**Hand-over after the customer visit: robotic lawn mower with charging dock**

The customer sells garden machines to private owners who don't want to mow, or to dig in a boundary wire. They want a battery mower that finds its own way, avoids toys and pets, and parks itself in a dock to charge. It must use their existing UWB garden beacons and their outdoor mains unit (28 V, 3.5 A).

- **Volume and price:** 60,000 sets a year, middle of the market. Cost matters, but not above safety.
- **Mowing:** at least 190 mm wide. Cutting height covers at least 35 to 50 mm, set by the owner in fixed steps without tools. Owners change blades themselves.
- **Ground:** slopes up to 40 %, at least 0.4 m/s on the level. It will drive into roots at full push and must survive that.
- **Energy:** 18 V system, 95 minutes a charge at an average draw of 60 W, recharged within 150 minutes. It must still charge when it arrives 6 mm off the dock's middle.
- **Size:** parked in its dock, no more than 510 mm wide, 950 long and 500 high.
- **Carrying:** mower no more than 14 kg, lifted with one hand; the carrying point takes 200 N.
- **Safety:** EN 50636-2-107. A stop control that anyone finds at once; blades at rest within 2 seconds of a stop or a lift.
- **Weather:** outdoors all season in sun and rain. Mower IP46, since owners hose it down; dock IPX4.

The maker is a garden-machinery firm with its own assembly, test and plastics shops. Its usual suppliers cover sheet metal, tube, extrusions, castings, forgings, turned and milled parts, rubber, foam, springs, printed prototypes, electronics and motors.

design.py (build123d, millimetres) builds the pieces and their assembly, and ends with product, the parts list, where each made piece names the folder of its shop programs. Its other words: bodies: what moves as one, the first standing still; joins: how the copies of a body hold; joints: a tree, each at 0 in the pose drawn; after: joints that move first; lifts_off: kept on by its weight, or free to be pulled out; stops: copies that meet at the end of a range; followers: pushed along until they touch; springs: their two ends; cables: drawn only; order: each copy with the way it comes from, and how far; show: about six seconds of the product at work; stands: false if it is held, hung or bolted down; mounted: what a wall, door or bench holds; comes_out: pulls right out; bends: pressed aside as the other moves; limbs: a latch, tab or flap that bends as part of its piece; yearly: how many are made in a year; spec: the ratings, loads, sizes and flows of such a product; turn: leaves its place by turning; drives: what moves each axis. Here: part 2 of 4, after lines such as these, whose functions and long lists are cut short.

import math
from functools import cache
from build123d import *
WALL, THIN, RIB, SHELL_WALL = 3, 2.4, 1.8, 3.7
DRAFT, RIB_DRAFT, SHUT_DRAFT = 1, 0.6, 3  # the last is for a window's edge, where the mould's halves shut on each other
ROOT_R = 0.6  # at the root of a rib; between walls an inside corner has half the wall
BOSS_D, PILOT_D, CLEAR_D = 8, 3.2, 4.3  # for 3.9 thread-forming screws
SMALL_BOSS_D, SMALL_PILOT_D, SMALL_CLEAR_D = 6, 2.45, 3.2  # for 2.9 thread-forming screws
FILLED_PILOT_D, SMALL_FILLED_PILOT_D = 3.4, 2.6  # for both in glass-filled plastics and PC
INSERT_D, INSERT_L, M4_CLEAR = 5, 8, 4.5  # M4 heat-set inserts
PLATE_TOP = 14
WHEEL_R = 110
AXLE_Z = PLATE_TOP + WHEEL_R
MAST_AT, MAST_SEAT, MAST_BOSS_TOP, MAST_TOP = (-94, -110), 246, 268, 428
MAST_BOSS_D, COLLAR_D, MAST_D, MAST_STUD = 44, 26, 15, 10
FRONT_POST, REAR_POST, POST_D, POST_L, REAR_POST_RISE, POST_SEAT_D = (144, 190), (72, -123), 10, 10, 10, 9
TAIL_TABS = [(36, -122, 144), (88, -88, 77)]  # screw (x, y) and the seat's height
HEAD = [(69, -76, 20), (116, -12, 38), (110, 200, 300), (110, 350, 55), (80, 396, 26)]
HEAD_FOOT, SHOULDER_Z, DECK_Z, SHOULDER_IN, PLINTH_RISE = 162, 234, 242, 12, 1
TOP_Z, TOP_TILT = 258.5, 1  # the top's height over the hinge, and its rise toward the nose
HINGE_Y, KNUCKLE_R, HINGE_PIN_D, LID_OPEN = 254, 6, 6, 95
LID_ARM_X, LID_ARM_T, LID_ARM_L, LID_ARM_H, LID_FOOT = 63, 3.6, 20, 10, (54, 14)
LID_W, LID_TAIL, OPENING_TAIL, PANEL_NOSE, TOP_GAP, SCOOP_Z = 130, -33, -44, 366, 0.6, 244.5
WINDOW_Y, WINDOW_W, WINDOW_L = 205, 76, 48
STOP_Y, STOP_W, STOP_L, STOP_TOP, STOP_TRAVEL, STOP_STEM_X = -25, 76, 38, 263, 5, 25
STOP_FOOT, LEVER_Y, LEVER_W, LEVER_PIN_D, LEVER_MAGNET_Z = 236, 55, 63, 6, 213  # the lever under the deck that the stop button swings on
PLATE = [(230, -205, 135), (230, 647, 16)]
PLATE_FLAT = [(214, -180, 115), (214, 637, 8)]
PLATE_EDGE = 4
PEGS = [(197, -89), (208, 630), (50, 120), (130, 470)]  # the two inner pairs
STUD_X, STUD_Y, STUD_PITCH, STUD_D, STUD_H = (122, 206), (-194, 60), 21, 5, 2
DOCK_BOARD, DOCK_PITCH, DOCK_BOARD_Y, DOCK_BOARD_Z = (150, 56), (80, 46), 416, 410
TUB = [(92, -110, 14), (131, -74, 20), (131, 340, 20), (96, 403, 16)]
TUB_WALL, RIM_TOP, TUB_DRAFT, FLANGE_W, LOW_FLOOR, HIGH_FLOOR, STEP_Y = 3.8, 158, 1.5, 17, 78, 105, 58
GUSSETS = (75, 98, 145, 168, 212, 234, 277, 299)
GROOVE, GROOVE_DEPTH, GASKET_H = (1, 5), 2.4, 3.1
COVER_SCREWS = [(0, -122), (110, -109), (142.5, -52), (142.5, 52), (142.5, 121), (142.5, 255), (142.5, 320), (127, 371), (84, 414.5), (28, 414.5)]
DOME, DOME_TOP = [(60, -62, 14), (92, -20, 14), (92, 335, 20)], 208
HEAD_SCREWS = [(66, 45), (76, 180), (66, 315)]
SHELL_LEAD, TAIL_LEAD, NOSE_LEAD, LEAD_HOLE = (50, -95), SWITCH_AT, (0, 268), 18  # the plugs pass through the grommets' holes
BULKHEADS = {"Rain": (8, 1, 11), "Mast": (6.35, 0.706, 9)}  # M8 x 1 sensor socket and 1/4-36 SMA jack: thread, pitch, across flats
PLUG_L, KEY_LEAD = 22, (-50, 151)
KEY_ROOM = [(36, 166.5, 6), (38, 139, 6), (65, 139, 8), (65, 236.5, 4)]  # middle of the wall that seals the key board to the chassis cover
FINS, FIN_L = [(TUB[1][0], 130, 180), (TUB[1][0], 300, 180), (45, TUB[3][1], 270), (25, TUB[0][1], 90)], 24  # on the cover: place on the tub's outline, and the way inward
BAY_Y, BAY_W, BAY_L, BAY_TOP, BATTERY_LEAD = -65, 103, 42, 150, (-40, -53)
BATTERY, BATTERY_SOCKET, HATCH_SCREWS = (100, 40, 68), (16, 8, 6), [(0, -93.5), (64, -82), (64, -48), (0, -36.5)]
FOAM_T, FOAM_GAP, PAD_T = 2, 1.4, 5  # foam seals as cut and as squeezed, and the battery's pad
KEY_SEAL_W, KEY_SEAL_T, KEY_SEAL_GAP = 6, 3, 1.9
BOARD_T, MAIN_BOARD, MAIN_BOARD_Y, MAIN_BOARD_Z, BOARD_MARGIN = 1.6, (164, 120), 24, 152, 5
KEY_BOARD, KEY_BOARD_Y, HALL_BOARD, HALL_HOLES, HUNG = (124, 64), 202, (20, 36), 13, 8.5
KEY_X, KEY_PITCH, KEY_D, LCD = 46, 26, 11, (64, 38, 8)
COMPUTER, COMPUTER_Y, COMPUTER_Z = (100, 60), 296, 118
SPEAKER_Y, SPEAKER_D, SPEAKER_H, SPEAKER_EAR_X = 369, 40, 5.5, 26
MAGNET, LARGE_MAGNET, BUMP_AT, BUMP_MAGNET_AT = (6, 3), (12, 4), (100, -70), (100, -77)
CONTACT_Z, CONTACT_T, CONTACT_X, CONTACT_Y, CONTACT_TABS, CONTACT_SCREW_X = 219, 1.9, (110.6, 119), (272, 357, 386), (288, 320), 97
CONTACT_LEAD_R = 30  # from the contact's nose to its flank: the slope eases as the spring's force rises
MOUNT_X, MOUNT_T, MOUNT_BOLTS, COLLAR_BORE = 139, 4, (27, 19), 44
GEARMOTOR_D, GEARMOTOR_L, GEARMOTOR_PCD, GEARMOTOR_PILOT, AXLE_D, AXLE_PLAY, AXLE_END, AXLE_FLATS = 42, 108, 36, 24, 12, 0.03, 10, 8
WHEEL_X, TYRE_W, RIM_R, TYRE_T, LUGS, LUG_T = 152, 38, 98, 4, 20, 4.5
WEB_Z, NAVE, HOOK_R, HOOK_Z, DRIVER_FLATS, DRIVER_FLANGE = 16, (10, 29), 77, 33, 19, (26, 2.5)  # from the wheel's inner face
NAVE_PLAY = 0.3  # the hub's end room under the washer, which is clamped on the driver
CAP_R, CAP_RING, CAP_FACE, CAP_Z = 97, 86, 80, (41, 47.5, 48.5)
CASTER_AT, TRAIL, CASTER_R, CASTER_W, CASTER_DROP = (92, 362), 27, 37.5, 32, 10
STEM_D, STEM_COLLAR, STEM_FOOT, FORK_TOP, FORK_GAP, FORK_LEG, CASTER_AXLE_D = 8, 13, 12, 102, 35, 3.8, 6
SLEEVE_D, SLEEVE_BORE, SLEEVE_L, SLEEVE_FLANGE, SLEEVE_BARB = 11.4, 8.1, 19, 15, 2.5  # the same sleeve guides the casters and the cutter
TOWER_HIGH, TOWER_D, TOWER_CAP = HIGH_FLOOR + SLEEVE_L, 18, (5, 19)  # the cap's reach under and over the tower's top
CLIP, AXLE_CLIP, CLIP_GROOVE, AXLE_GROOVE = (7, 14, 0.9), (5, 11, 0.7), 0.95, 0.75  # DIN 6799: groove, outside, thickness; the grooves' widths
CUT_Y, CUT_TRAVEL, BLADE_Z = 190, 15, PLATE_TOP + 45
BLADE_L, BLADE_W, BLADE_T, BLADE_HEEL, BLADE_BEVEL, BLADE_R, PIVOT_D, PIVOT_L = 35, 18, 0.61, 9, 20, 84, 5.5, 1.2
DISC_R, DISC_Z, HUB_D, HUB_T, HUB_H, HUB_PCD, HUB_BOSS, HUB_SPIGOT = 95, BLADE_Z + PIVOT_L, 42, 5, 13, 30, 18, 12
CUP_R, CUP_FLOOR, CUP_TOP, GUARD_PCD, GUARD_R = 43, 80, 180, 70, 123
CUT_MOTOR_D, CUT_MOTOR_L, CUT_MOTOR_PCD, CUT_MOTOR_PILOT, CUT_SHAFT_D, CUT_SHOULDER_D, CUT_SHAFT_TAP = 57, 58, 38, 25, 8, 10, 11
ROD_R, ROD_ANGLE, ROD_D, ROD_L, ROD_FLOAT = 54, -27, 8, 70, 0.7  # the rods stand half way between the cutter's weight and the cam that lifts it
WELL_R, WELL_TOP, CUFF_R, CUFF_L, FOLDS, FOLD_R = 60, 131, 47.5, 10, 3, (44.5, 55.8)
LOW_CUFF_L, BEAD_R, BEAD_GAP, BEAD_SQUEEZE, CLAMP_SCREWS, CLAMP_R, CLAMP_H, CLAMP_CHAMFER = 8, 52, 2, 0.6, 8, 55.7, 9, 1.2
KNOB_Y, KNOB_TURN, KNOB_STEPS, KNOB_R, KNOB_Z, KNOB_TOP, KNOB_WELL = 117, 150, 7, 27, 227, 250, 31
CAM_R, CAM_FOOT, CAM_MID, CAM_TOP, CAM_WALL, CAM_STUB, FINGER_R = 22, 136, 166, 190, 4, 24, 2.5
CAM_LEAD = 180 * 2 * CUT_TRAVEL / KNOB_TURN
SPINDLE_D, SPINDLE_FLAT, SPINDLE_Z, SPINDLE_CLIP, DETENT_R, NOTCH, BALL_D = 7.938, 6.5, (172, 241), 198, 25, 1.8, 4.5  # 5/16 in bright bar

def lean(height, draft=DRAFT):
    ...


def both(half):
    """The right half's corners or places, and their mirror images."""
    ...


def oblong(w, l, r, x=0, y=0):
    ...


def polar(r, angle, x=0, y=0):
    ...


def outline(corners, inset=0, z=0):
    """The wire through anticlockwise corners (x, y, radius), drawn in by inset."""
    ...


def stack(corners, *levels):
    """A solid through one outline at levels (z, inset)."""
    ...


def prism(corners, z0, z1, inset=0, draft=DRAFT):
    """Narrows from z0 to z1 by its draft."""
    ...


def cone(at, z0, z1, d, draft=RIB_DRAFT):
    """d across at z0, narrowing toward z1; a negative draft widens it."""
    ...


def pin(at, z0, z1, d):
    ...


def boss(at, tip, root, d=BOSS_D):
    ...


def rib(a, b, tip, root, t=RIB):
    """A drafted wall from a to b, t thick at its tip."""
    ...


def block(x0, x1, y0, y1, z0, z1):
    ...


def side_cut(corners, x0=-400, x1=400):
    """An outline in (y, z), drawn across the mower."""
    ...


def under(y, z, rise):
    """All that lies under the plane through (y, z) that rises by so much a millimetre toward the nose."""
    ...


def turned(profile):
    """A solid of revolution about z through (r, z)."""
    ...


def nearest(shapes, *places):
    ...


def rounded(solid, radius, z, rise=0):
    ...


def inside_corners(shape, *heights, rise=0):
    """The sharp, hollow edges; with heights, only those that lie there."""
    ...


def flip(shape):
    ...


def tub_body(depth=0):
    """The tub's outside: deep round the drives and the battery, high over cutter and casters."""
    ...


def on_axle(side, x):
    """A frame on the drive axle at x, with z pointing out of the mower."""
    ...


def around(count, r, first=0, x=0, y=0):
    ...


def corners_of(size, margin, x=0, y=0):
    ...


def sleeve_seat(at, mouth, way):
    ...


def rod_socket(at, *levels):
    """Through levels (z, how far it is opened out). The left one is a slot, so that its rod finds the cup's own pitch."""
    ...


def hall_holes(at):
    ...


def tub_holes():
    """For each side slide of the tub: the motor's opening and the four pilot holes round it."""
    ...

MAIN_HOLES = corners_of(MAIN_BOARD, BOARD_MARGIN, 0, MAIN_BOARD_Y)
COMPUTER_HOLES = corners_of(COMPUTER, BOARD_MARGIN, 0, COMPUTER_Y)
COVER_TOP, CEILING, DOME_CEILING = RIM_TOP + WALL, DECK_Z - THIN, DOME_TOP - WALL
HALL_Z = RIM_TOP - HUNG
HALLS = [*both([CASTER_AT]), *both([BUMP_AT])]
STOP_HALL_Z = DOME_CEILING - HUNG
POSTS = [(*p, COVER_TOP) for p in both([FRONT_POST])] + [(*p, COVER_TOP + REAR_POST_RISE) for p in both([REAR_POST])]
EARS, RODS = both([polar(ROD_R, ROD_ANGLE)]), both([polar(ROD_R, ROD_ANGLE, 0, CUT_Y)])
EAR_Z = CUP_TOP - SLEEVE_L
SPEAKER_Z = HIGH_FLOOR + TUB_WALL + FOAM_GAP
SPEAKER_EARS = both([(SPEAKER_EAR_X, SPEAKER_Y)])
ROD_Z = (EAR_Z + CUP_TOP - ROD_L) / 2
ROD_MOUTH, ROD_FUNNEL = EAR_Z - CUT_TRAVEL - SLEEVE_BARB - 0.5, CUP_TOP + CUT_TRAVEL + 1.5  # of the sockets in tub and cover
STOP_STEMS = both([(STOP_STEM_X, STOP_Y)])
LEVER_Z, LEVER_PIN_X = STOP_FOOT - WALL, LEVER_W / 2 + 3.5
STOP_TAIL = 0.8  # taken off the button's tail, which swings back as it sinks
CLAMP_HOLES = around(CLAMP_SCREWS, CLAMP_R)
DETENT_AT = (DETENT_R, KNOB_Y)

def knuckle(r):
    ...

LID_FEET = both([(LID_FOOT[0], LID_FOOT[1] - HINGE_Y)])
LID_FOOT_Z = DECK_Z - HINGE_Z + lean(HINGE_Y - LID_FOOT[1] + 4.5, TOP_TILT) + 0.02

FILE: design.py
def make_lid():
    """About its hinge: the knuckle lies along x, the lid reaches toward -y."""
    tail, x, notch = LID_TAIL - HINGE_Y + 0.1, LID_W / 2, (STOP_W / 2 + 1.2, STOP_Y + STOP_L / 2 + 1.2 - HINGE_Y)
    plan = both([(*notch, 9), (notch[0], tail, 3), (x, tail, 12), (x, KNUCKLE_R + 1, 0)])
    window, window_gate = oblong(WINDOW_W, WINDOW_L, 5, 0, WINDOW_Y - HINGE_Y), (0, WINDOW_Y - HINGE_Y + WINDOW_L / 2)
    keel = side_cut([(-230, 0, 0), (0, -LID_ARM_H, 0), (LID_ARM_L + 1, lean(LID_ARM_L + 1, LID_OPEN - TOP_TILT - 90) - LID_ARM_H, 0), (LID_ARM_L + 1, 9, 0), (-230, 9, 0)])
    span = lambda v, y0, y1: oblong(LID_ARM_T, y1 - y0, 0, v, (y0 + y1) / 2)
    with BuildPart() as lid:
        add(prism(plan, 0, KNUCKLE_R + 1) & knuckle(KNUCKLE_R))
        add(prism(plan, -1, KNUCKLE_R, 2) & knuckle(KNUCKLE_R - THIN), mode=Mode.SUBTRACT)
        # two keels, which run on past the hinge as arms and stop the open lid in the head
        for v in (-LID_ARM_X, LID_ARM_X):
            add([rib((v, -229), (v, -20), -LID_ARM_H, KNUCKLE_R - 1, 2) & keel, prism(span(v, -25, LID_ARM_L), 0, -LID_ARM_H - 1, draft=RIB_DRAFT) & keel])
            add([prism(span(v, -25, 2), 0, KNUCKLE_R - 1.5, draft=-RIB_DRAFT), prism(span(v, 1, LID_ARM_L), 0, KNUCKLE_R - 3, draft=RIB_DRAFT)])
        fillet(inside_corners(lid.part, KNUCKLE_R - THIN).filter_by(lambda edge: edge.length > LID_W), ROOT_R)
        add([Plane.YZ * pin((0, 0), s * (LID_ARM_X - 1), s * (x + 5.5), HINGE_PIN_D) for s in (-1, 1)])
        add([boss(p, LID_FOOT_Z, KNUCKLE_R - 1, 9) for p in LID_FEET])  # feet with the catch's magnets
        add([s for p in LID_FEET for s in (pin(p, -9, LID_FOOT_Z + MAGNET[1] + 0.2, MAGNET[0] + 0.2), cone(p, LID_FOOT_Z, KNUCKLE_R - THIN, MAGNET[0] - 0.6))], mode=Mode.SUBTRACT)
        add([rib((s * 42, -240), (s * 42, -12), 0, KNUCKLE_R - 1, 1.3) for s in (-1, 1)])
        add(prism(window, KNUCKLE_R - 3.6, KNUCKLE_R - 1, -1.5, -DRAFT))
        fillet(nearest(inside_corners(lid.part, KNUCKLE_R - THIN), window_gate), ROOT_R)
        add([prism(window, KNUCKLE_R - 2, KNUCKLE_R + 1, draft=-DRAFT), prism(window, -1, KNUCKLE_R, 3, 0)], mode=Mode.SUBTRACT)
        add(prism(oblong(10, 2.1, 0.5, 0, window_gate[1] - 1.1), KNUCKLE_R - 2.5, KNUCKLE_R - 1.9, draft=-DRAFT), mode=Mode.SUBTRACT)  # clears the window's gate
    return lid.part


def make_window():
    with BuildPart() as window:
        with BuildSketch():
            RectangleRounded(WINDOW_W - 0.3, WINDOW_L - 0.3, 4.85)
        extrude(amount=1.7, taper=3)
    return window.part


def make_stop_button():
    """From its rim, which comes down on the head's deck. Its stems hang free in the deck, and are screwed to the stop lever."""
    h, foot, plan = STOP_TOP - DECK_Z - STOP_TRAVEL, STOP_FOOT - DECK_Z - STOP_TRAVEL, oblong(STOP_W, STOP_L - STOP_TAIL, 9, 0, STOP_TAIL / 2)
    stems = both([(STOP_STEM_X, 0)])
    with BuildPart() as button:
        add(stack(plan, (0, 0), (h - 3.5, 0.5), (h - 1, 2), (h, 4.5)))
        add(stack(plan, (-1, 2.1), (h - 4.4, 2.6), (h - THIN, 5)), mode=Mode.SUBTRACT)
        fillet(inside_corners(button.part, h - 4.4, h - THIN), THIN / 2)
        add([boss(p, foot, h - 1, 7) for p in stems])
        add([cone(p, foot - 1, h - THIN, PILOT_D) for p in stems], mode=Mode.SUBTRACT)
    return button.part


LEVER_TAIL = STOP_Y - LEVER_Y - 11


def make_stop_lever():
    """About its pivot. It carries the stop button, so that a press on either end moves the whole, and holds the magnet over the sensor in the sealed chassis.."""
    stop, foot, depth = (0, STOP_Y - LEVER_Y), LEVER_MAGNET_Z - LEVER_Z, -7
    plan = oblong(LEVER_W, 5 - LEVER_TAIL, 2.5, 0, (5 + LEVER_TAIL) / 2)
    with BuildPart() as lever:
        add([prism(plan, 0, WALL), prism(plan, 0, depth)])
        add(prism(plan, 0, depth - 1, RIB, -DRAFT), mode=Mode.SUBTRACT)
        add([rib((s * 4, stop[1] + 6), (s * (LEVER_W / 2 - 6), 4), depth, 1) for s in (-1, 1)])
        add(boss(stop, foot, 1, LARGE_MAGNET[0] + 3.5))
        add([Plane.YZ * pin((0, 0), s * (LEVER_W / 2 - 1), s * (LEVER_PIN_X + 2.5), LEVER_PIN_D - 0.1) for s in (-1, 1)])
        add([pin(stop, foot - 1, foot + LARGE_MAGNET[1], LARGE_MAGNET[0] + 0.2), cone(stop, foot, 0, LARGE_MAGNET[0] - 0.6)], mode=Mode.SUBTRACT)
        add([pin((x, stop[1]), -0.5, WALL + 1, CLEAR_D) for x, _ in STOP_STEMS], mode=Mode.SUBTRACT)
    return lever.part


def make_mast_collar():
    r, h = COLLAR_D / 2, MAST_BOSS_TOP - MAST_SEAT
    with BuildPart() as collar:
        with BuildSketch(Plane.XZ):
            Polygon((MAST_STUD / 2 + 0.25, 0), (r - 3, 0), (r - 0.5, 2.5), (r, h + 0.5), (r + 1, h + 0.5), (r + 0.9, h + 3), (r - 1, h + 4), (r - 2.6, h + 4), (r - 3.2, 3), (MAST_STUD / 2 + 0.25, 3), align=None)
        revolve(axis=Axis.Z)
    return collar.part


ELECTRODE_HEAD, ELECTRODE_SHANK = (5.5, 2.4), (3.08, 11)


def make_rain_electrode():
    (d, h), (shank, length) = ELECTRODE_HEAD, ELECTRODE_SHANK
    with BuildPart() as electrode:
        with BuildSketch(Plane.XZ):
            with BuildLine():
                Polyline((d / 2, 0.8), (d / 2, 0), (shank / 2, 0), (shank / 2, 0.5 - length), (shank / 2 - 0.3, -length), (0, -length), (0, h))
                RadiusArc((0, h), (d / 2, 0.8), 3.2)
            make_face()
        revolve(axis=Axis.Z)
    return electrode.part


def contact_outline():
    """Its nose lies along the head's wall, so that a contact spring can't get behind it."""
    (_, knee, radius), (x, y, _) = HEAD[3:]
    wall = lambda v: CONTACT_X[0] + (x - HEAD[3][0]) * (v - knee - 0.2) / (y - knee)
    (inner, outer), (tail, ramp, nose) = CONTACT_X, CONTACT_Y
    tabs = [c for y in CONTACT_TABS[::-1] for c in ((inner, y + 5, 0), (CONTACT_SCREW_X - 6, y + 5, 4), (CONTACT_SCREW_X - 6, y - 5, 4), (inner, y - 5, 0))]
    return [(x - inner, y - tail, r) for x, y, r in [(inner, tail, 1), (outer, tail, 5), (outer, ramp, CONTACT_LEAD_R), (wall(nose) + 3, nose, 1.2), (wall(nose - 2), nose - 2, 1.2), (inner, knee + 0.2, radius + 0.6), *tabs]]


CONTACT_HOLES = [(CONTACT_SCREW_X - 1 - CONTACT_X[0], y - CONTACT_Y[0]) for y in CONTACT_TABS]


def make_charging_contact():
    with BuildPart() as contact:
        extrude(Face(outline(contact_outline())), CONTACT_T, (0, 0, 1))
        add([pin(p, -1, 3, SMALL_CLEAR_D) for p in CONTACT_HOLES], mode=Mode.SUBTRACT)
    return contact.part


def make_key_pad():
    """Two rubber keys on a frame."""
    keys, plan = [(0, s * KEY_PITCH / 2) for s in (-1, 1)], oblong(KEY_D + 7, KEY_PITCH + KEY_D + 7, 4)
    with BuildPart() as pad:
        add(prism(plan, 0, -HUNG))
        add(prism(plan, -1.2, -HUNG - 1, 1.8, -DRAFT), mode=Mode.SUBTRACT)
        add(prism(plan, 0, 0.5, 0.2, 20) - prism(plan, -1, 1, 1.4, 0))
        add([cone(p, 0, 4, KEY_D, 3) for p in keys])
        add([cone(p, -1.2, 2, KEY_D - 3, 3) for p in keys], mode=Mode.SUBTRACT)
        add([cone(p, 2, -3.3, 3.5, 3) for p in keys])
    return pad.part


FILM, FILM_T = oblong(LCD[0] + 6, LCD[1] + 6, 4), 0.5


def make_display_film():
    with BuildPart() as film:
        extrude(Face(outline(FILM)), FILM_T, (0, 0, 1))
    return film.part


# ---------------------------------------------------------------- chassis


def make_tub():
    cut, cam, floor = (0, CUT_Y), (0, KNOB_Y), HIGH_FLOOR + TUB_WALL
    bay = oblong(BAY_W, BAY_L, 4, 0, BAY_Y)
    bolts = corners_of([2 * v for v in MOUNT_BOLTS], 0)
    hanging = [*both(COVER_SCREWS), *both(TAIL_TABS[:1])]
    with BuildPart() as ribs:
        add([rib(polar(WELL_R + 2, a, *cut), polar(160, a, *cut), floor + 12, floor - 1) for a in (0, 35, 145, 180, 215, 325)])
        add([rib((s * 64, STEP_Y + 8), (s * 64, 135), floor + 8, floor - 1) for s in (-1, 1)])
        add([rib((-135, 338), (135, 338), floor + 8, floor - 1), *[rib(polar(7, a, *p), polar(24, a, *p), TOWER_HIGH - TOWER_CAP[0] - 1, floor - 1) for p in both([CASTER_AT]) for a in (0, 90, 180, 270)]])
        add([rib((x, -20), (x, 20), AXLE_Z - 14, LOW_FLOOR + 2, 2.2) for x in (-50, 50)])
        add([rib((-135, 30), (135, 30), LOW_FLOOR + 15, LOW_FLOOR + 2)])
        add(tub_body(1.5), mode=Mode.INTERSECT)
        add(on_axle(1, 100) * pin((0, 0), 0, -200, GEARMOTOR_D + 0.4), mode=Mode.SUBTRACT)
    with BuildPart() as tub:
        add(tub_body())
        # rim with the gasket's groove
        add([prism(both(TUB), RIM_TOP, RIM_TOP - WALL, -FLANGE_W), prism(both(TUB), RIM_TOP - 1, RIM_TOP - 5, -8.8)])
        fillet(inside_corners(tub.part, RIM_TOP - 5, RIM_TOP - WALL), WALL / 2)
        add(tub_body(TUB_WALL), mode=Mode.SUBTRACT)
        add(rounded(prism(both(TUB), RIM_TOP + 1, RIM_TOP - GROOVE_DEPTH, -GROOVE[1]) - prism(both(TUB), RIM_TOP - 3, RIM_TOP + 2, -GROOVE[0]), 1, RIM_TOP - GROOVE_DEPTH), mode=Mode.SUBTRACT)
        add([boss(p, TAIL_TABS[0][2], RIM_TOP - 1) for p in hanging])
        add([cone(p, RIM_TOP + 1, RIM_TOP - 12, FILLED_PILOT_D) for p in both(COVER_SCREWS)], mode=Mode.SUBTRACT)
        add([cone(p, p[2] - 1, p[2] + 12, FILLED_PILOT_D) for p in both(TAIL_TABS[:1])], mode=Mode.SUBTRACT)
        add([pin(p, RIM_TOP - 4, RIM_TOP + 1, M4_CLEAR) for p in POSTS], mode=Mode.SUBTRACT)
        add([cone(p, RIM_TOP - WALL, RIM_TOP - 6, POST_SEAT_D, -SHUT_DRAFT) for p in POSTS], mode=Mode.SUBTRACT)  # flat seats for the post screws' heads
        # the casters' towers; the cutter's well and the battery's bay, both open below
        add([boss(p, TOWER_HIGH, floor - 1, TOWER_D) for p in both([CASTER_AT])])
        add([cone(cut, floor - 1, WELL_TOP, 2 * (WELL_R + WALL), DRAFT), prism(bay, LOW_FLOOR + 1, BAY_TOP + WALL, -WALL)])
        add([cone(cut, HIGH_FLOOR - 1, WELL_ROOF, 2 * WELL_R, DRAFT), prism(bay, LOW_FLOOR - 1, BAY_TOP)], mode=Mode.SUBTRACT)
        fillet(inside_corners(tub.part, floor, LOW_FLOOR + TUB_WALL, WELL_ROOF, BAY_TOP), WALL / 2)
        add(ribs.part)
        add([rib((s * (TUB[1][0] - 2.5), y), (s * (TUB[1][0] + FLANGE_W - 2), y), HIGH_FLOOR + 8, RIM_TOP - 2.8) for s in (-1, 1) for y in GUSSETS])
        # the bellows' collar and screws, and the sockets of the guide rods and the cam
        add(cone(cut, WELL_TOP - WALL - CUFF_L, WELL_TOP - 1, 2 * CUFF_R, -RIB_DRAFT))
        add(cone(cut, WELL_TOP - WALL - CUFF_L - 1, WELL_TOP + 1, 2 * CUFF_R - 5.6, -RIB_DRAFT), mode=Mode.SUBTRACT)
        add([*[boss(p, ROD_MOUTH, WELL_TOP - 1, 14) for p in RODS], boss(cam, CAM_FOOT, floor - 1, 14)])
        add([s for p in RODS for s in (rod_socket(p, (ROD_Z, 0), (ROD_MOUTH - 0.6, 0), (ROD_MOUTH + 0.4, 1)), cone(p, ROD_Z + 1, WELL_TOP, ROD_D - 2))], mode=Mode.SUBTRACT)
        add([cone(cam, CAM_FOOT, floor, 9.4), cone(cam, CAM_FOOT, CAM_FOOT - 1, 10.6, 45), *[Pos(*cut) * pin(p, WELL_TOP - WALL - 1, WELL_TOP + 1, SMALL_CLEAR_D) for p in CLAMP_HOLES]], mode=Mode.SUBTRACT)
        # the opening for the battery's plug, and the bosses of its hatch
        add(prism(oblong(*BATTERY_SOCKET[:2], 1, *BATTERY_LEAD), BAY_TOP - 3, BAY_TOP + 4, -2.5, 0), mode=Mode.SUBTRACT)
        add([boss(p, LOW_FLOOR + 13, LOW_FLOOR + 1) for p in both([*HATCH_SCREWS, TAIL_TABS[1]])])
        add([*[pin(p, LOW_FLOOR + 1, LOW_FLOOR - 1, BOSS_D) for p in both(TAIL_TABS[1:])]])
        add([cone(p, LOW_FLOOR - 2, LOW_FLOOR + 11, FILLED_PILOT_D) for p in both([*HATCH_SCREWS, TAIL_TABS[1]])], mode=Mode.SUBTRACT)
        # pedestals of the main board, bosses of the computer, seats of the casters' sleeves
        feet = [(p, HIGH_FLOOR if p[1] > STEP_Y else LOW_FLOOR) for p in MAIN_HOLES]
        add([cone(p, MAIN_BOARD_Z - 9, z + 1, 11, -1.5) for p, z in feet])
        add([cone(p, MAIN_BOARD_Z - 12, z - 1, 6, -1.5) for p, z in feet], mode=Mode.SUBTRACT)
        add([*[boss(p, MAIN_BOARD_Z, MAIN_BOARD_Z - 10, SMALL_BOSS_D) for p in MAIN_HOLES], *[boss(p, COMPUTER_Z, floor - 1, SMALL_BOSS_D) for p in COMPUTER_HOLES]])
        add([*[cone(p, MAIN_BOARD_Z + 1, MAIN_BOARD_Z - 9, SMALL_FILLED_PILOT_D) for p in MAIN_HOLES], *[cone(p, COMPUTER_Z + 1, floor, SMALL_FILLED_PILOT_D) for p in COMPUTER_HOLES]], mode=Mode.SUBTRACT)
        tail, nose = [MAIN_BOARD_Y + s * (MAIN_BOARD[1] / 2 - 2.5) for s in (-1, 1)]  # these ribs back the board where plugs are pushed in
        add([*[rib((x, BAY_Y + BAY_L / 2 + 1.5), (x, tail), MAIN_BOARD_Z, LOW_FLOOR + 1) for x in (-28, 28)], rib((-18, nose), (18, nose), MAIN_BOARD_Z, floor - 1)])
        add([sleeve_seat(p, HIGH_FLOOR, 1) for p in both([CASTER_AT])], mode=Mode.SUBTRACT)
        # the loudspeaker's bosses, and its slots to the lawn
        add([boss(p, SPEAKER_Z + SPEAKER_H, floor - 1, SMALL_BOSS_D) for p in SPEAKER_EARS])
        add([cone(p, SPEAKER_Z + SPEAKER_H + 1, floor - 1.8, SMALL_FILLED_PILOT_D) for p in SPEAKER_EARS], mode=Mode.SUBTRACT)
        add([prism(oblong(3, length, 1.2, x, SPEAKER_Y), HIGH_FLOOR - 1, floor + 1, draft=0) for x, length in both([(0, 32), (5.5, 29), (11, 22)])], mode=Mode.SUBTRACT)
        # seats of the motor mounts
        for side in (-1, 1):
            add([on_axle(side, MOUNT_X) * s for s in (boss((0, 0), 0, -10.5, COLLAR_BORE + 8), *[boss(p, 0, -10.5) for p in bolts])])
            add([on_axle(side, MOUNT_X) * s for s in tub_holes()], mode=Mode.SUBTRACT)
    return tub.part


def make_gasket():
    low, mid = RIM_TOP - GROOVE_DEPTH, -sum(GROOVE) / 2
    section = [(low, 0.7), (low + 0.8, 1.45), (low + GASKET_H - 0.8, 1.45), (low + GASKET_H, 0.7)]
    with BuildPart() as gasket:
        add(stack(both(TUB), *[(z, mid - half) for z, half in section]))
        add(stack(both(TUB), *[(z, mid + half) for z, half in section]), mode=Mode.SUBTRACT)
    return gasket.part


def make_chassis_cover():
    """Its tapered fins enter the tub first, and bring the spindle and the rods' funnels over their mates."""
    cam, halls = (0, KNOB_Y), [*[(*p, HALL_Z) for at in HALLS for p in hall_holes(at)], *[(*p, STOP_HALL_Z) for p in hall_holes((0, STOP_Y))]]
    fin = Solid.make_loft([outline(oblong(10, 2.4, 0, TUB_WALL + 5.5), 0, RIM_TOP + 0.1), outline(oblong(4, RIB, 0, TUB_WALL + 6), 0, RIM_TOP - FIN_L)])
    fins = [Location((x, y, 0), (0, 0, way)) * fin for x, y, way in FINS]
    with BuildPart() as cover:
        add([prism(both(TUB), RIM_TOP, COVER_TOP, -FLANGE_W), rounded(prism(both(DOME), RIM_TOP + 1, DOME_TOP, 0, 2), 1.5 * WALL, DOME_TOP)])
        add(prism(both(DOME), RIM_TOP - 1, DOME_CEILING, WALL, 2), mode=Mode.SUBTRACT)
        fillet(inside_corners(cover.part, COVER_TOP, DOME_CEILING), WALL / 2)
        add(prism(both(TUB), RIM_TOP + 1, RIM_TOP - 3, TUB_WALL + 0.4) - prism(both(TUB), RIM_TOP - 4, RIM_TOP + 2, TUB_WALL + 2.4))  # spigot
        add([*fins, *map(flip, fins)])
        add([rib((x - 2, LEVER_Y), (x + 2, LEVER_Y), LEVER_Z - LEVER_PIN_D / 2 - 0.15, DOME_TOP - 1, 3.2) for x in (-LEVER_PIN_X, LEVER_PIN_X)])  # these close the stop lever's cradles
        add([rib((-88.5, y), (88.5, y), DOME_CEILING - 6, DOME_CEILING + 1) for y in (25, 75, 250, 295)])
        add([rib((s * (TUB[1][0] + 3), -46), (s * (TUB[1][0] + 3), 46), COVER_TOP + 9, COVER_TOP - 1, 2.2) for s in (-1, 1)])  # these press the gasket over the drives, where no screw fits
        fillet(inside_corners(cover.part, COVER_TOP), 1)
        add([boss(p, p[2], COVER_TOP - 1, POST_D - 0.5) for p in POSTS[2:]])
        add([*[boss(p, ROD_FUNNEL, DOME_CEILING + 1, 15) for p in RODS], boss(cam, SPINDLE_CLIP + CLIP_GROOVE + 0.15, DOME_CEILING + 1, 15)])
        add([boss(p, p[2], p[2] + HUNG + 1, SMALL_BOSS_D) for p in halls])
        add([*[rod_socket(p, (ROD_FUNNEL - 0.3, 2), (ROD_FUNNEL + 2.5, 0), (ROD_Z + ROD_L + 0.5, 0)) for p in RODS], pin(cam, 190, 210, SPINDLE_D + 0.3), pin(cam, DOME_TOP - 2.6, 210, SPINDLE_D + 3.3)], mode=Mode.SUBTRACT)
        add([cone(p, p[2] - 1, p[2] + HUNG + 1, SMALL_PILOT_D) for p in halls], mode=Mode.SUBTRACT)
        add([*[pin(p, 157, 180, CLEAR_D) for p in both(COVER_SCREWS)], *[pin(p, 157, 180, M4_CLEAR) for p in POSTS], *[pin(p, 204, 210, CLEAR_D) for p in both(HEAD_SCREWS)]], mode=Mode.SUBTRACT)
        add([pin(p, 157, 165, d + 0.2) for p, (d, _, _) in zip(both([SHELL_LEAD]), BULKHEADS.values())], mode=Mode.SUBTRACT)
        add([pin(p, 204, 210, LEAD_HOLE) for p in (NOSE_LEAD, TAIL_LEAD)], mode=Mode.SUBTRACT)
        add(prism(oblong(12, 16, 4, *KEY_LEAD), 204, 210, draft=0), mode=Mode.SUBTRACT)  # inside the key board's wall
        add(pin(DETENT_AT, 204, 210, 8), mode=Mode.SUBTRACT)  # under the vent: the bellows breathes here
    return cover.part


def hatch_plan(grow=0):
    return oblong(2 * (HATCH_SCREWS[1][0] + 7 + grow), 2 * (BAY_Y - HATCH_SCREWS[0][1] + 6.5 + grow), 8 + grow)


HATCH_HOLES = [(x, y - BAY_Y) for x, y in both(HATCH_SCREWS)]


def make_battery_hatch():
    """From the face that presses its seal."""
    with BuildPart() as hatch:
        add(prism(hatch_plan(), 0, -WALL, draft=3))
        add([pin(p, 0, FOAM_GAP, 7.5) for p in HATCH_HOLES])
        add([rib((x, 5 - BAY_L / 2), (x, BAY_L / 2 - 5), FOAM_GAP + 0.5, -1) for x in (-40, -20, 0, 20, 40)])
        add([pin(p, -4, 3, CLEAR_D) for p in HATCH_HOLES], mode=Mode.SUBTRACT)
    return hatch.part


def make_hatch_seal():
    with BuildPart() as seal:
        extrude(Face(outline(hatch_plan(1))), FOAM_T, (0, 0, 1))
        with BuildSketch():
            RectangleRounded(BAY_W, BAY_L, 4)
            with Locations(*HATCH_HOLES):
                Circle(BOSS_D / 2)
        extrude(amount=FOAM_T, mode=Mode.SUBTRACT)
    return seal.part


SPEAKER_SEAL = (SPEAKER_D + 1, SPEAKER_D - 6)


def make_speaker_seal():
    with BuildPart() as seal:
        with BuildSketch():
            Circle(SPEAKER_SEAL[0] / 2)
            Circle(SPEAKER_SEAL[1] / 2, mode=Mode.SUBTRACT)
        extrude(amount=FOAM_T)
    return seal.part


def make_key_seal():
    with BuildPart() as seal:
        extrude(Face(outline(both(KEY_ROOM), -KEY_SEAL_W / 2), [outline(both(KEY_ROOM), KEY_SEAL_W / 2)]), KEY_SEAL_T, (0, 0, 1))
    return seal.part


PAD = oblong(56, BATTERY[1] - 4, 4)


def make_battery_pad():
    with BuildPart() as pad:
        extrude(Face(outline(PAD)), PAD_T, (0, 0, 1))
    return pad.part


def board(size, holes):
    with BuildPart() as blank:
        with BuildSketch():
            RectangleRounded(*size, 3)
            with Locations(*holes):
                Circle(SMALL_CLEAR_D / 2, mode=Mode.SUBTRACT)
        extrude(amount=BOARD_T)
    return blank.part


def make_main_board():
    return board(MAIN_BOARD, corners_of(MAIN_BOARD, BOARD_MARGIN))


def make_key_board():
    return board(KEY_BOARD, corners_of(KEY_BOARD, BOARD_MARGIN))


def make_hall_board():
    return board(HALL_BOARD, hall_holes((0, 0)))


def make_station_board():
    return board(DOCK_BOARD, corners_of(DOCK_PITCH, 0))


# ---------------------------------------------------------------- wheels and casters


MOUNT_END = 18

# (r, z) of the turned seats: the gearmotor's pilot, the 6901 bearing (24 H7, a sliding fit) and the 12 x 22 x 7 seal
MOUNT_SEATS = [(12.5, 0), (12.03, 0.5), (12.03, 2), (12.01, 2.3), (12.01, 8), (11.3, 8), (10.98, 8.6), (10.98, 15.8), (7, 15.8)]


def motor_mount(seats):
    y, z = MOUNT_BOLTS
    with BuildPart() as mount:
        with BuildSketch():
            RectangleRounded(2 * y + 13, 2 * z + 17, 6)
        extrude(amount=MOUNT_T, taper=3)
        add(cone((0, 0), 1, MOUNT_END, 30, 1.6))
        with BuildSketch(Plane.XZ):  # the seats, and the groove of the 45 x 2 O-ring
            Polygon((0, 0), *seats, (6.85, MOUNT_END), (0, MOUNT_END), align=None)
            Polygon((22.2, 0), (25.1, 0), (25, 1.5), (22.3, 1.5), align=None)
        revolve(axis=Axis.Z, mode=Mode.SUBTRACT)
        add([*[cone(p, 0, MOUNT_T, 3.2, -1.5) for p in around(4, GEARMOTOR_PCD / 2)], *[cone(p, 0, MOUNT_T, CLEAR_D, -1.5) for p in corners_of((2 * y, 2 * z), 0)]], mode=Mode.SUBTRACT)
    return mount.part


def make_motor_mount():
    """From the face that the gearmotor and the tub bear on, z outward."""
    return motor_mount(MOUNT_SEATS)


def two_flats(d, flats, z0, z1, draft=0):
    return cone((0, 0), z0, z1, d, draft) & prism(oblong(2 * d, flats, 0), z0, z1, draft=draft)


def hexagon(flats, z0, z1):
    return prism([(*p, 1) for p in around(6, flats / math.sqrt(3))], z0, z1)


def make_wheel_driver():
    """From the shaft's shoulder: it takes the torque from the shaft's flats and the nut's clamp, and spreads them into the hub.."""
    with BuildPart() as driver:
        add([pin((0, 0), 0, DRIVER_FLANGE[1], DRIVER_FLANGE[0]), hexagon(DRIVER_FLATS, DRIVER_FLANGE[1], NAVE[1] - NAVE[0])])
        add(two_flats(AXLE_END + 0.1, AXLE_FLATS + 0.1, 0, 30, -0.55), mode=Mode.SUBTRACT)
    return driver.part


def hook_windows():
    """From under the web up to the hooks' barbs."""
    return [Rot(Z=45 + 90 * k) * stack(oblong(3, 15, 0, HOOK_R + 1.5), (WEB_Z - 1, -lean(HOOK_Z - WEB_Z + 1, SHUT_DRAFT)), (HOOK_Z + 1.3, lean(1.3, SHUT_DRAFT))) for k in range(4)]


def hub_rim():
    mid = WEB_Z + WALL
    return [(RIM_R - lean(mid), 0), (RIM_R, mid), (RIM_R - lean(TYRE_W - mid), TYRE_W)]


def make_wheel_hub():
    """From the wheel's inner face, z outward."""
    top, foot, end = WEB_Z + WALL, NAVE[0] + DRIVER_FLANGE[1], NAVE[1] - NAVE_PLAY
    with BuildPart() as hub:
        with BuildSketch(Plane.XZ):
            Polygon((0, foot), (13.4, foot), (13.6, WEB_Z - 0.8), (RIM_R - 3.5, WEB_Z - 0.8), (RIM_R - 3.1, 0), *hub_rim(), (RIM_R - 3.1, TYRE_W), (RIM_R - 3.5, top), (13.6, top), (13.4, end), (0, end), align=None)
            fillet(vertices().filter_by_position(Axis.Y, WEB_Z - 1, top).filter_by_position(Axis.X, 0, RIM_R - 1), WALL / 2)
        revolve(axis=Axis.Z)
        add([rib(polar(12.5, 30 * k + 15), polar(RIM_R - 2, 30 * k + 15), foot + 0.5, WEB_Z + 1) for k in range(12) if k % 3 != 1])
        add([rib(polar(12.5, 45 * k + 22.5), polar(RIM_R - 2, 45 * k + 22.5), NAVE[1] - 1, top - 1) for k in range(8)])
        root = HOOK_R - lean(HOOK_Z - top + 1, SHUT_DRAFT)
        hook = [(root - 1.9, top - 1), (root, top - 1), (HOOK_R, HOOK_Z), (HOOK_R + 1, HOOK_Z + 1), (HOOK_R + 1, HOOK_Z + 1.6), (HOOK_R - 0.5, HOOK_Z + 4.5), (HOOK_R - 1.5, HOOK_Z + 4.5)]
        add([Rot(Z=45 + 90 * k) * Solid.extrude(Plane.XZ.offset(-4) * Face(Wire.make_polygon(hook)), (0, -8, 0)) for k in range(4)])  # the cap's hooks, which let go when it is prised
        add([w & under(0, top + 1, 0) for w in hook_windows()], mode=Mode.SUBTRACT)
        add(hexagon(DRIVER_FLATS + 0.1, foot, 40), mode=Mode.SUBTRACT)
    return hub.part


def make_tyre():
    mid, r = WEB_Z + WALL, RIM_R + TYRE_T
    lug = [(r - 1.5, -LUG_T / 2 - 0.5, 0), (WHEEL_R, -LUG_T / 2 + 0.6, 0.8), (WHEEL_R, LUG_T / 2 - 0.6, 0.8), (r - 1.5, LUG_T / 2 + 0.5, 0)]
    with BuildPart() as tyre:
        with BuildSketch(Plane.XZ):
            Polygon(*hub_rim()[::-1], (r - 0.5, 0), (r, mid), (r - 0.5, TYRE_W), align=None)
        revolve(axis=Axis.Z)
        with PolarLocations(0, LUGS):
            add(prism(lug, mid, TYRE_W - 0.5, draft=RIB_DRAFT))
        with PolarLocations(0, LUGS, 180 / LUGS):
            add(prism(lug, mid, 0.5, draft=RIB_DRAFT))
    return tyre.part


def make_wheel_cap():
    ring_z, edge, crown = CAP_Z
    skirt = HOOK_R + 1.1
    ring_foot, outer_root, inner_root = (CAP_RING, ring_z), (skirt + 2.1, edge - 3.8), (skirt - 0.1, edge - THIN)
    with BuildPart() as cap:
        with BuildSketch(Plane.XZ):
            Polygon((0, crown), (CAP_FACE - 30, crown), (CAP_FACE, edge), ring_foot, (CAP_R - 1.5, ring_z), (CAP_R, ring_z - 1.5), (CAP_R + 0.1, TYRE_W), (CAP_R - 2.5, TYRE_W), (CAP_R - 3, ring_z - THIN), (CAP_RING - 1, ring_z - THIN),
                    outer_root, (skirt + 1.8, 30.5), (skirt + 0.2, 30.5), (skirt - 0.9, 32.5), (skirt - 0.9, 33.2), (skirt + 0.1, 34.2), inner_root, (CAP_FACE - 30, crown - THIN), (0, crown - THIN), align=None)
            fillet(nearest(vertices(), ring_foot, inner_root), THIN / 2)
            fillet(nearest(vertices(), outer_root), ROOT_R)
        revolve(axis=Axis.Z)
    return cap.part


FORK_DROP = FORK_TOP - PLATE_TOP - CASTER_R - 0.15  # from the fork's top to its axle
FORK_SIDE = [(-TRAIL - 11, -FORK_DROP - 9, 8), (-TRAIL + 8, -FORK_DROP - 9, 8), (10.6, -FORK_DROP / 2, 20), (11, 0, 0), (-20, 0, 5)]
STEM_CLIP = TOWER_HIGH + SLEEVE_BARB + CASTER_DROP - FORK_TOP


def sleeve(bore):
    r, tip, end = SLEEVE_D / 2 - 0.01, SLEEVE_D / 2 - 0.01 - lean(SLEEVE_L, RIB_DRAFT), SLEEVE_L + SLEEVE_BARB
    with BuildPart() as part:
        add(turned([(0, -1), (SLEEVE_FLANGE / 2, -1), (SLEEVE_FLANGE / 2, 0), (r, 0), (tip, SLEEVE_L + 0.1), (tip + 0.5, SLEEVE_L + 0.1), (tip + 0.5, SLEEVE_L + 0.5), (tip - 0.3, end), (0, end)]))
        add([bore, *[rib(polar(8, a), polar(-8, a), SLEEVE_L - 9, end + 1, 1.4) for a in (45, 135)]], mode=Mode.SUBTRACT)
    return part.part


def make_guide_sleeve():
    """From the seat of its flange. Four barbed fingers snap through the seat, and the stem or rod then locks them.."""
    return sleeve(pin((0, 0), -2, 30, SLEEVE_BORE))


def make_caster_fork():
    """From its top, on the swivel's axis."""
    half = FORK_GAP / 2 + FORK_LEG
    with BuildPart() as fork:
        add(side_cut(FORK_SIDE, -half, half))
        add(stack(oblong(FORK_GAP, 200, 0), (-70, -0.5), (-5, 0.2), (-WALL - 0.5, 1.7)), mode=Mode.SUBTRACT)
        add(boss((0, 0), -STEM_FOOT, -1, 14))
        add([pin((0, 0), 1, -STEM_FOOT - 1, STEM_D - 0.06), Plane.YZ * pin((-TRAIL, -FORK_DROP), -30, 30, CASTER_AXLE_D + 0.25)], mode=Mode.SUBTRACT)
    return fork.part


def make_caster_stem():
    """From the underside of its collar."""
    r, top = STEM_D / 2 - 0.03, STEM_CLIP + 3
    with BuildPart() as stem:
        with BuildSketch(Plane.XZ):
            Polygon((0, -STEM_FOOT), (r, -STEM_FOOT), (r, 0), (STEM_COLLAR / 2, 0), (STEM_COLLAR / 2, 2), (r, 2),
                    (r, STEM_CLIP), (CLIP[0] / 2, STEM_CLIP), (CLIP[0] / 2, STEM_CLIP + CLIP_GROOVE), (r, STEM_CLIP + CLIP_GROOVE), (r, top - 0.5), (r - 0.5, top), (0, top), align=None)  # groove for DIN 6799 - 7
        revolve(axis=Axis.Z)
    return stem.part


def make_caster_wheel():
    r, w = CASTER_R, CASTER_W / 2
    with BuildPart() as wheel:
        with BuildSketch(Plane.XZ):
            with BuildLine():
                ThreePointArc((r - 2.5, -w), (r, 0), (r - 2.5, w))
                Polyline((r - 2.5, w), (r - 4.3, w), (r - 4.6, 1.5), (6.4, 1.5), (6.1, w + 1), (CASTER_AXLE_D / 2 + 0.31, w + 1), (CASTER_AXLE_D / 2 + 0.15, 0), (CASTER_AXLE_D / 2 + 0.31, -w - 1), (6.1, -w - 1), (6.4, -1.5), (r - 4.6, -1.5), (r - 4.3, -w), (r - 2.5, -w))
            make_face()
        revolve(axis=Axis.Z)
        add([rib(polar(5.5, 60 * k), polar(r - 3.5, 60 * k), s * (w - 3), 0, 1.6) for k in range(6) for s in (-1, 1)])
    return wheel.part


AXLE_GRIP = FORK_GAP + 2 * FORK_LEG + 0.2


def make_caster_axle():
    r = CASTER_AXLE_D / 2
    with BuildPart() as axle:  # groove for DIN 6799 - 5
        with BuildSketch(Plane.XZ):
            Polygon((0, 2), (4.6, 2), (5, 1.6), (5, 0), (r, 0), (r, -AXLE_GRIP), (AXLE_CLIP[0] / 2, -AXLE_GRIP), (AXLE_CLIP[0] / 2, -AXLE_GRIP - AXLE_GROOVE), (r, -AXLE_GRIP - AXLE_GROOVE), (r, -AXLE_GRIP - 2.5), (r - 0.5, -AXLE_GRIP - 3), (0, -AXLE_GRIP - 3), align=None)
        revolve(axis=Axis.Z)
    return axle.part


# ---------------------------------------------------------------- cutter and its height

FINGER_Y = KNOB_Y + CAM_R - CUT_Y
FINGER_Z = CAM_MID + FINGER_R * math.hypot(1, CAM_LEAD / (2 * math.pi * CAM_R))


CUP_GLAND = (29.8, 1.15)  # for the 26 x 1.5 O-ring under the motor


def cup_notch():
    """The motor's lead leaves the cup here."""
    return prism(oblong(12, CUP_R, 0, 0, CUP_R + 10), CUP_TOP - CUP_FLOOR - 24, CUP_TOP - CUP_FLOOR + 1, draft=-SHUT_DRAFT)


def make_motor_cup():
    """About the cutter's axis, from its floor."""
    h, ear, finger = CUP_TOP - CUP_FLOOR, EAR_Z - CUP_FLOOR, FINGER_Z - CUP_FLOOR
    posts = around(4, GUARD_PCD / 2)
    with BuildPart() as cup:
        add(cone((0, 0), h, 0, 2 * CUP_R))
        add([cone(p, h, ear, 16) for p in EARS])
        for a in (ROD_ANGLE, 180 - ROD_ANGLE):  # two gussets and a web box each ear to the cup
            add([rib(polar(CUP_R - 2, a + s * 21), polar(ROD_R - 0.5, a + s * 6.6), ear + 0.5, h, 3) for s in (-1, 1)])
            add(prism([(*polar(r, a + turn), 0) for r, turn in ((30, 0), (CUP_R - 1, -42), (ROD_R + 1, -7.5), (ROD_R + 1, 7.5), (CUP_R - 1, 42))], h, h - 4))
        add(rib((0, 2 - CUP_R), (0, FINGER_Y), finger + 1, h, 3.6))
        add([cone((0, FINGER_Y), finger, h, 2 * FINGER_R, -RIB_DRAFT), Pos(0, FINGER_Y, finger) * Solid.make_sphere(FINGER_R, angle2=0)])
        add(rounded(cone((0, 0), h + 1, WALL, 2 * (CUP_R - WALL)), WALL / 2, WALL), mode=Mode.SUBTRACT)
        add([boss(p, 13, 1) for p in posts])
        add([rib(polar(GUARD_PCD / 2 + 2.5, 90 * k), polar(CUP_R - 2.5, 90 * k), 12, 1, 2.4) for k in range(4)])
        add(cup_notch(), mode=Mode.SUBTRACT)
        add([*[cone(p, -1, 11, FILLED_PILOT_D) for p in posts], *[sleeve_seat(p, h, -1) for p in EARS]], mode=Mode.SUBTRACT)
        add([pin((0, 0), -1, 4, CUT_MOTOR_PILOT + 0.2), *[pin(p, -1, 4, M4_CLEAR) for p in around(4, CUT_MOTOR_PCD / 2, 45)]], mode=Mode.SUBTRACT)
        add(pin((0, 0), WALL - CUP_GLAND[1], 4, CUP_GLAND[0]), mode=Mode.SUBTRACT)
    return cup.part


def make_guard():
    """From the cup's floor."""
    r, hem = GUARD_R, BLADE_Z - 3 - CUP_FLOOR
    with BuildPart() as guard:
        with BuildSketch(Plane.XZ):
            Polygon((24.5, -1), (60, -1), (r - 8, -4), (r - 1, -9), (r, hem), (r - WALL, hem), (r - 3.9, -10.5), (r - 9, -7), (60, -1 - WALL), (24.5, -1 - WALL), align=None)
            fillet(nearest(vertices(), (r - 3.9, -10.5), (r - 9, -7)), WALL / 2)
        revolve(axis=Axis.Z)
        add([pin(p, -2, 0, BOSS_D) for p in around(4, GUARD_PCD / 2)])
        add([rib(polar(62, 30 * k), polar(r - 10, 30 * k), 0, -6) - turned([(0, -2.5), (60, -2.5), (r - 8, -5.5), (r - 8, -7), (0, -7)]) for k in range(12)])
        add([pin(p, -5, 1, CLEAR_D) for p in around(4, GUARD_PCD / 2)], mode=Mode.SUBTRACT)
    return guard.part


BELLOWS_T = 2.1  # along the radius; the folds are 0.8 thick
LOW_CUFF_R = CUP_R - lean(CUP_TOP - CUP_FLOOR, RIB_DRAFT) - 0.3
WELL_ROOF = WELL_TOP - WALL


def bellows_line(out=0):
    """The bellows' inner face from its lip over both cuffs, as (r, z) from the cup's floor; out = 1 gives its outer face."""
    top = WELL_ROOF - CUP_FLOOR
    low, cuff, root, crest = [r + out * BELLOWS_T for r in (LOW_CUFF_R, CUFF_R - 0.3, *FOLD_R)]
    pitch = (top - CUFF_L - 1 - LOW_CUFF_L) / FOLDS
    folds = [(r, LOW_CUFF_L + (k + step) * pitch) for k in range(FOLDS) for r, step in ((crest, 0.5), (root if k < FOLDS - 1 else cuff, 1))]
    return [(low, 0.15 - out * 1.3), (low, LOW_CUFF_L), *folds, (cuff, top)]


def make_bellows():
    """The bellows ring presses its bead to the well's roof; a tie closes its lower cuff on the cup, and the lip keeps that from riding up."""
    lip, (*outer, (cuff, top)) = GUARD_PCD / 2 + 4.5, bellows_line(1)
    low, high = top - BEAD_GAP - BEAD_SQUEEZE / 2, top + BEAD_SQUEEZE / 2
    bead = [(cuff, top - BEAD_GAP), (cuff + 0.7, low), (BEAD_R - 0.8, low), (BEAD_R, low + 0.8), (BEAD_R, high - 0.8), (BEAD_R - 0.8, high), (cuff + 0.7, high), (cuff, top)]
    with BuildPart() as bellows:
        with BuildSketch(Plane.XZ):
            Polygon((lip, outer[0][1]), *outer, *bead, *bellows_line()[::-1], (lip, bellows_line()[0][1]), align=None)
        revolve(axis=Axis.Z)
    return bellows.part


def make_bellows_ring():
    """From the face that bears on the well's roof. It is slipped over the bellows on the bench, and screwed from inside the tub."""
    bore, rim, recess = CUFF_R + BELLOWS_T - 0.2, WELL_R - 0.8, BEAD_R + 0.6
    with BuildPart() as clamp:
        with BuildSketch(Plane.XZ):
            Polygon((recess + 0.1, 0), (rim - CLAMP_CHAMFER, 0), (rim, -CLAMP_CHAMFER), (rim - 0.1, -4), (bore + 2.3, -4), (bore + 2.2, -CLAMP_H), (bore + 0.15, -CLAMP_H), (bore, -BEAD_GAP), (recess, -BEAD_GAP), align=None)
            fillet(nearest(vertices(), (bore + 2.3, -4), (recess, -BEAD_GAP)), 1)
        revolve(axis=Axis.Z)
        with PolarLocations(0, CLAMP_SCREWS):
            add(rib((bore + 1, 0), (CLAMP_R - 2, 0), -CLAMP_H, -3, 2.4))
        add([boss(p, -CLAMP_H, -3, SMALL_BOSS_D) for p in CLAMP_HOLES])
        add([cone(p, 1, 1.4 - CLAMP_H, SMALL_FILLED_PILOT_D) for p in CLAMP_HOLES], mode=Mode.SUBTRACT)
    return clamp.part


def make_disc():
    pivots = around(3, BLADE_R, 90)
    with BuildPart() as disc:
        with BuildSketch(Plane.XZ):
            Polygon((HUB_SPIGOT / 2 + 0.1, 0), (DISC_R, 0), (DISC_R - 0.1, 7), (DISC_R - 2.6, 7), (DISC_R - 2.8, WALL), (HUB_SPIGOT / 2 + 0.1, WALL), align=None)
            fillet(nearest(vertices(), (DISC_R - 2.8, WALL)), WALL / 2)
        revolve(axis=Axis.Z)
        add([rib(polar(HUB_D / 2 + 2, 60 * k), polar(DISC_R - 1.5, 60 * k), 6.5, 1) for k in range(6)])
        add([boss(p, INSERT_L + 1.5, 1, 10) for p in pivots])
        add([*[pin(p, -1, 11, INSERT_D) for p in pivots], *[pin(p, -1, 4, M4_CLEAR) for p in around(3, HUB_PCD / 2, 90)]], mode=Mode.SUBTRACT)
    return disc.part


SET_SCREW_Z = 9


def make_disc_hub():
    with BuildPart() as hub:
        with BuildSketch(Plane.XZ):
            Polygon((0, -2), (HUB_SPIGOT / 2 - 0.5, -2), (HUB_SPIGOT / 2, -1.5), (HUB_SPIGOT / 2, 0), (HUB_D / 2, 0), (HUB_D / 2, HUB_T), (HUB_BOSS / 2, HUB_T), (HUB_BOSS / 2, HUB_H), (0, HUB_H), align=None)
        revolve(axis=Axis.Z)
        add([pin((0, 0), -3, 20, CUT_SHAFT_D), *[pin(p, -1, HUB_T, 4) for p in around(3, HUB_PCD / 2, 90)]], mode=Mode.SUBTRACT)
        add(Plane.XZ * pin((0, SET_SCREW_Z), 0, 12, 4), mode=Mode.SUBTRACT)
    return hub.part


def make_blade():
    """About its pivot; both long edges are ground."""
    half, bevel = BLADE_W / 2, BLADE_T / math.tan(math.radians(BLADE_BEVEL))
    with BuildPart() as blade:
        with BuildSketch(Plane.YZ.offset(-BLADE_HEEL)):
            Polygon((-half, 0), (half, 0), (half - bevel, BLADE_T), (bevel - half, BLADE_T), align=None)
        extrude(amount=BLADE_L)
        Hole(PIVOT_D / 2 + 0.15)
    return blade.part


PIVOT_HEAD, PIVOT_SOCKET, PIVOT_RELIEF, PIVOT_THREAD = (10, 3), (3, 2), (3.1, 1.1), 8


def make_blade_screw():
    """From under its head; the shoulder leaves the blade free."""
    (d, h), (neck, relief), end = PIVOT_HEAD, PIVOT_RELIEF, -PIVOT_L - PIVOT_THREAD
    with BuildPart() as screw:
        with BuildSketch(Plane.XZ):
            Polygon((0, h), (d / 2 - 1, h), (d / 2, h - 1), (d / 2, 0), (PIVOT_D / 2, 0), (PIVOT_D / 2, -PIVOT_L), (neck / 2, -PIVOT_L), (neck / 2, -PIVOT_L - relief), (2, -PIVOT_L - relief), (2, end), (0, end), align=None)
        revolve(axis=Axis.Z)
        with BuildSketch(Plane.XY.offset(h)):
            RegularPolygon(PIVOT_SOCKET[0] / 2, 6, major_radius=False)
        extrude(amount=-PIVOT_SOCKET[1], mode=Mode.SUBTRACT)
    return screw.part


def dee(play, mouth, floor):
    """A socket for the spindle's end, its flat toward +y; it narrows from its mouth by its draft."""
    return cone((0, 0), mouth, floor, SPINDLE_D + play, 0.52) & prism(oblong(20, 20, 0, 0, SPINDLE_FLAT - SPINDLE_D / 2 + play / 2 - 10), mouth, floor, draft=0.52)


def make_height_cam():
    """From its thrust face; the cup's finger rides on the wall's helical top, at +y.
    The cutter's weight turns it until the lug meets the finger, and so clocks it to a knob that stands at its lowest stop."""
    mid, sweep_angle = CAM_MID - CAM_FOOT, 2 * KNOB_TURN + 24
    rise, top = CAM_LEAD * sweep_angle / 360, CAM_TOP - CAM_FOOT
    start = 90 - sweep_angle / 2
    with BuildPart() as ramp:
        with BuildLine():
            helix = Helix(CAM_LEAD, rise, CAM_R, (0, 0, mid - rise / 2))
        with BuildSketch(Plane.XZ):
            with Locations((CAM_R, mid - rise / 2 + 17.5)):
                Rectangle(10, 35)
        sweep(path=helix, is_frenet=True)
    with BuildPart() as cam:
        add(cone((0, 0), 1, mid + rise / 2 - 0.2, 2 * CAM_R + CAM_WALL))
        add(cone((0, 0), 1, top, 2 * CAM_R - CAM_WALL, -RIB_DRAFT), mode=Mode.SUBTRACT)
        add(cone((0, 0), 0, WALL, 2 * CAM_R + CAM_WALL + 2, DRAFT))
        fillet(inside_corners(cam.part, WALL), 0.9)
        add(Rot(Z=start) * ramp.part, mode=Mode.SUBTRACT)
        add(prism([(0, 0, 0), (*polar(40, start - 360 + sweep_angle - 1), 0), (*polar(40, start + 1), 0)], WALL + 1, top, draft=-RIB_DRAFT), mode=Mode.SUBTRACT)
        add([boss((0, 0), top, 1, 12.5), cone((0, 0), 1, -CAM_STUB, 9.1)])
        add(Rot(Z=start + 1.2) * rib((CAM_R - 1.6, 0), (CAM_R + 1.6, 0), mid - CUT_TRAVEL + 6, 1, 2.4))
        add([dee(0.36, top, SPINDLE_Z[0] - CAM_FOOT - 1), cone((0, 0), top, top - 5, 10.8, 30), cone((0, 0), -CAM_STUB - 1, 1, 5)], mode=Mode.SUBTRACT)
        add(cone((0, -0.7), SPINDLE_Z[0] - CAM_FOOT - 1, 4, SPINDLE_FLAT - 0.1), mode=Mode.SUBTRACT)
    return cam.part


SPINDLE_L, SPINDLE_FLATS, SPINDLE_TAP, KNOB_WEB = SPINDLE_Z[1] - SPINDLE_Z[0], (20, 9), 7, 4


def make_spindle():
    h, r, clip = SPINDLE_L, SPINDLE_D / 2, SPINDLE_CLIP - SPINDLE_Z[0]
    with BuildPart() as spindle:  # groove for DIN 6799 - 7
        with BuildSketch(Plane.XZ):
            Polygon((0, 0), (r - 0.8, 0), (r, 0.8), (r, clip), (CLIP[0] / 2, clip), (CLIP[0] / 2, clip + CLIP_GROOVE), (r, clip + CLIP_GROOVE), (r, h - 0.8), (r - 0.8, h), (0, h), align=None)
        revolve(axis=Axis.Z)
        add([block(-5, 5, SPINDLE_FLAT - r, 5, z0, z1) for z0, z1 in ((0, SPINDLE_FLATS[0]), (h - SPINDLE_FLATS[1], h))], mode=Mode.SUBTRACT)
        add([pin((0, 0), h, h - SPINDLE_TAP, 3), pin((0, 0), h, h - SPINDLE_TAP - 2, 2.5)], mode=Mode.SUBTRACT)  # M3 for the knob's screw
    return spindle.part


def make_knob():
    """From its rim, which has a notch for each cutting height; the bar points to the tick."""
    h, dial, seat = KNOB_TOP - KNOB_Z, 13, SPINDLE_Z[1] - KNOB_Z
    bar = [(8, 4 - KNOB_R, 5), (8, KNOB_R - 12, 6), (0, KNOB_R - 1, 3), (-8, KNOB_R - 12, 6), (-8, 4 - KNOB_R, 5)]
    with BuildPart() as knob:
        add([cone((0, 0), 0, dial, 2 * KNOB_R, 2), prism(bar, dial - 1, h, draft=3)])
        add([rounded(cone((0, 0), -1, dial - THIN, 2 * KNOB_R - 8, 2), THIN / 2, dial - THIN), prism(bar, dial - 3, h - THIN, THIN, 3)], mode=Mode.SUBTRACT)
        add([boss((0, 0), seat - SPINDLE_FLATS[1], h - 1, 12.5), block(-2, 2, KNOB_R - 1, KNOB_WELL - 0.6, 0, 3)])
        add([dee(0.3, seat - SPINDLE_FLATS[1], seat), pin((0, 0), seat - 1, h, SMALL_CLEAR_D), cone((0, 0), seat + KNOB_WEB, h + 1, 6.6, -DRAFT)], mode=Mode.SUBTRACT)
        with PolarLocations(0, KNOB_STEPS, -KNOB_TURN, 2 * KNOB_TURN, endpoint=True):
            add(side_cut([(-NOTCH - 1, -1, 0), (NOTCH + 1, -1, 0), (0, NOTCH, 0)], KNOB_R - 6, KNOB_R + 1), mode=Mode.SUBTRACT)
    return knob.part


# ---------------------------------------------------------------- station


def studs():
    """Places and foot heights of the grip studs, which spare the pegs' seats and where the wheels stand."""
    def outside(corners, x, y):
        (w, tail, r), _ = corners
        return math.hypot(max(x - w + r, 0), max(tail + r - y, 0)) - r
    out = []
    for row in range(round((STUD_Y[1] - STUD_Y[0]) / STUD_PITCH) + 1):
        for column in range(round((STUD_X[1] - STUD_X[0]) / STUD_PITCH) + 1):
            x, y = STUD_X[0] + column * STUD_PITCH, STUD_Y[0] + row * STUD_PITCH
            over, short = outside(PLATE_FLAT, x, y), -outside(PLATE, x, y)
            if short > 8 and math.dist((x, y), PEGS[0]) > 19 and not (y > -32 and x < WHEEL_X + TYRE_W + 8):
                out.append((x, y, PLATE_TOP - (PLATE_TOP - PLATE_EDGE) * max(over, 0) / (max(over, 0) + short)))
    return both(out)
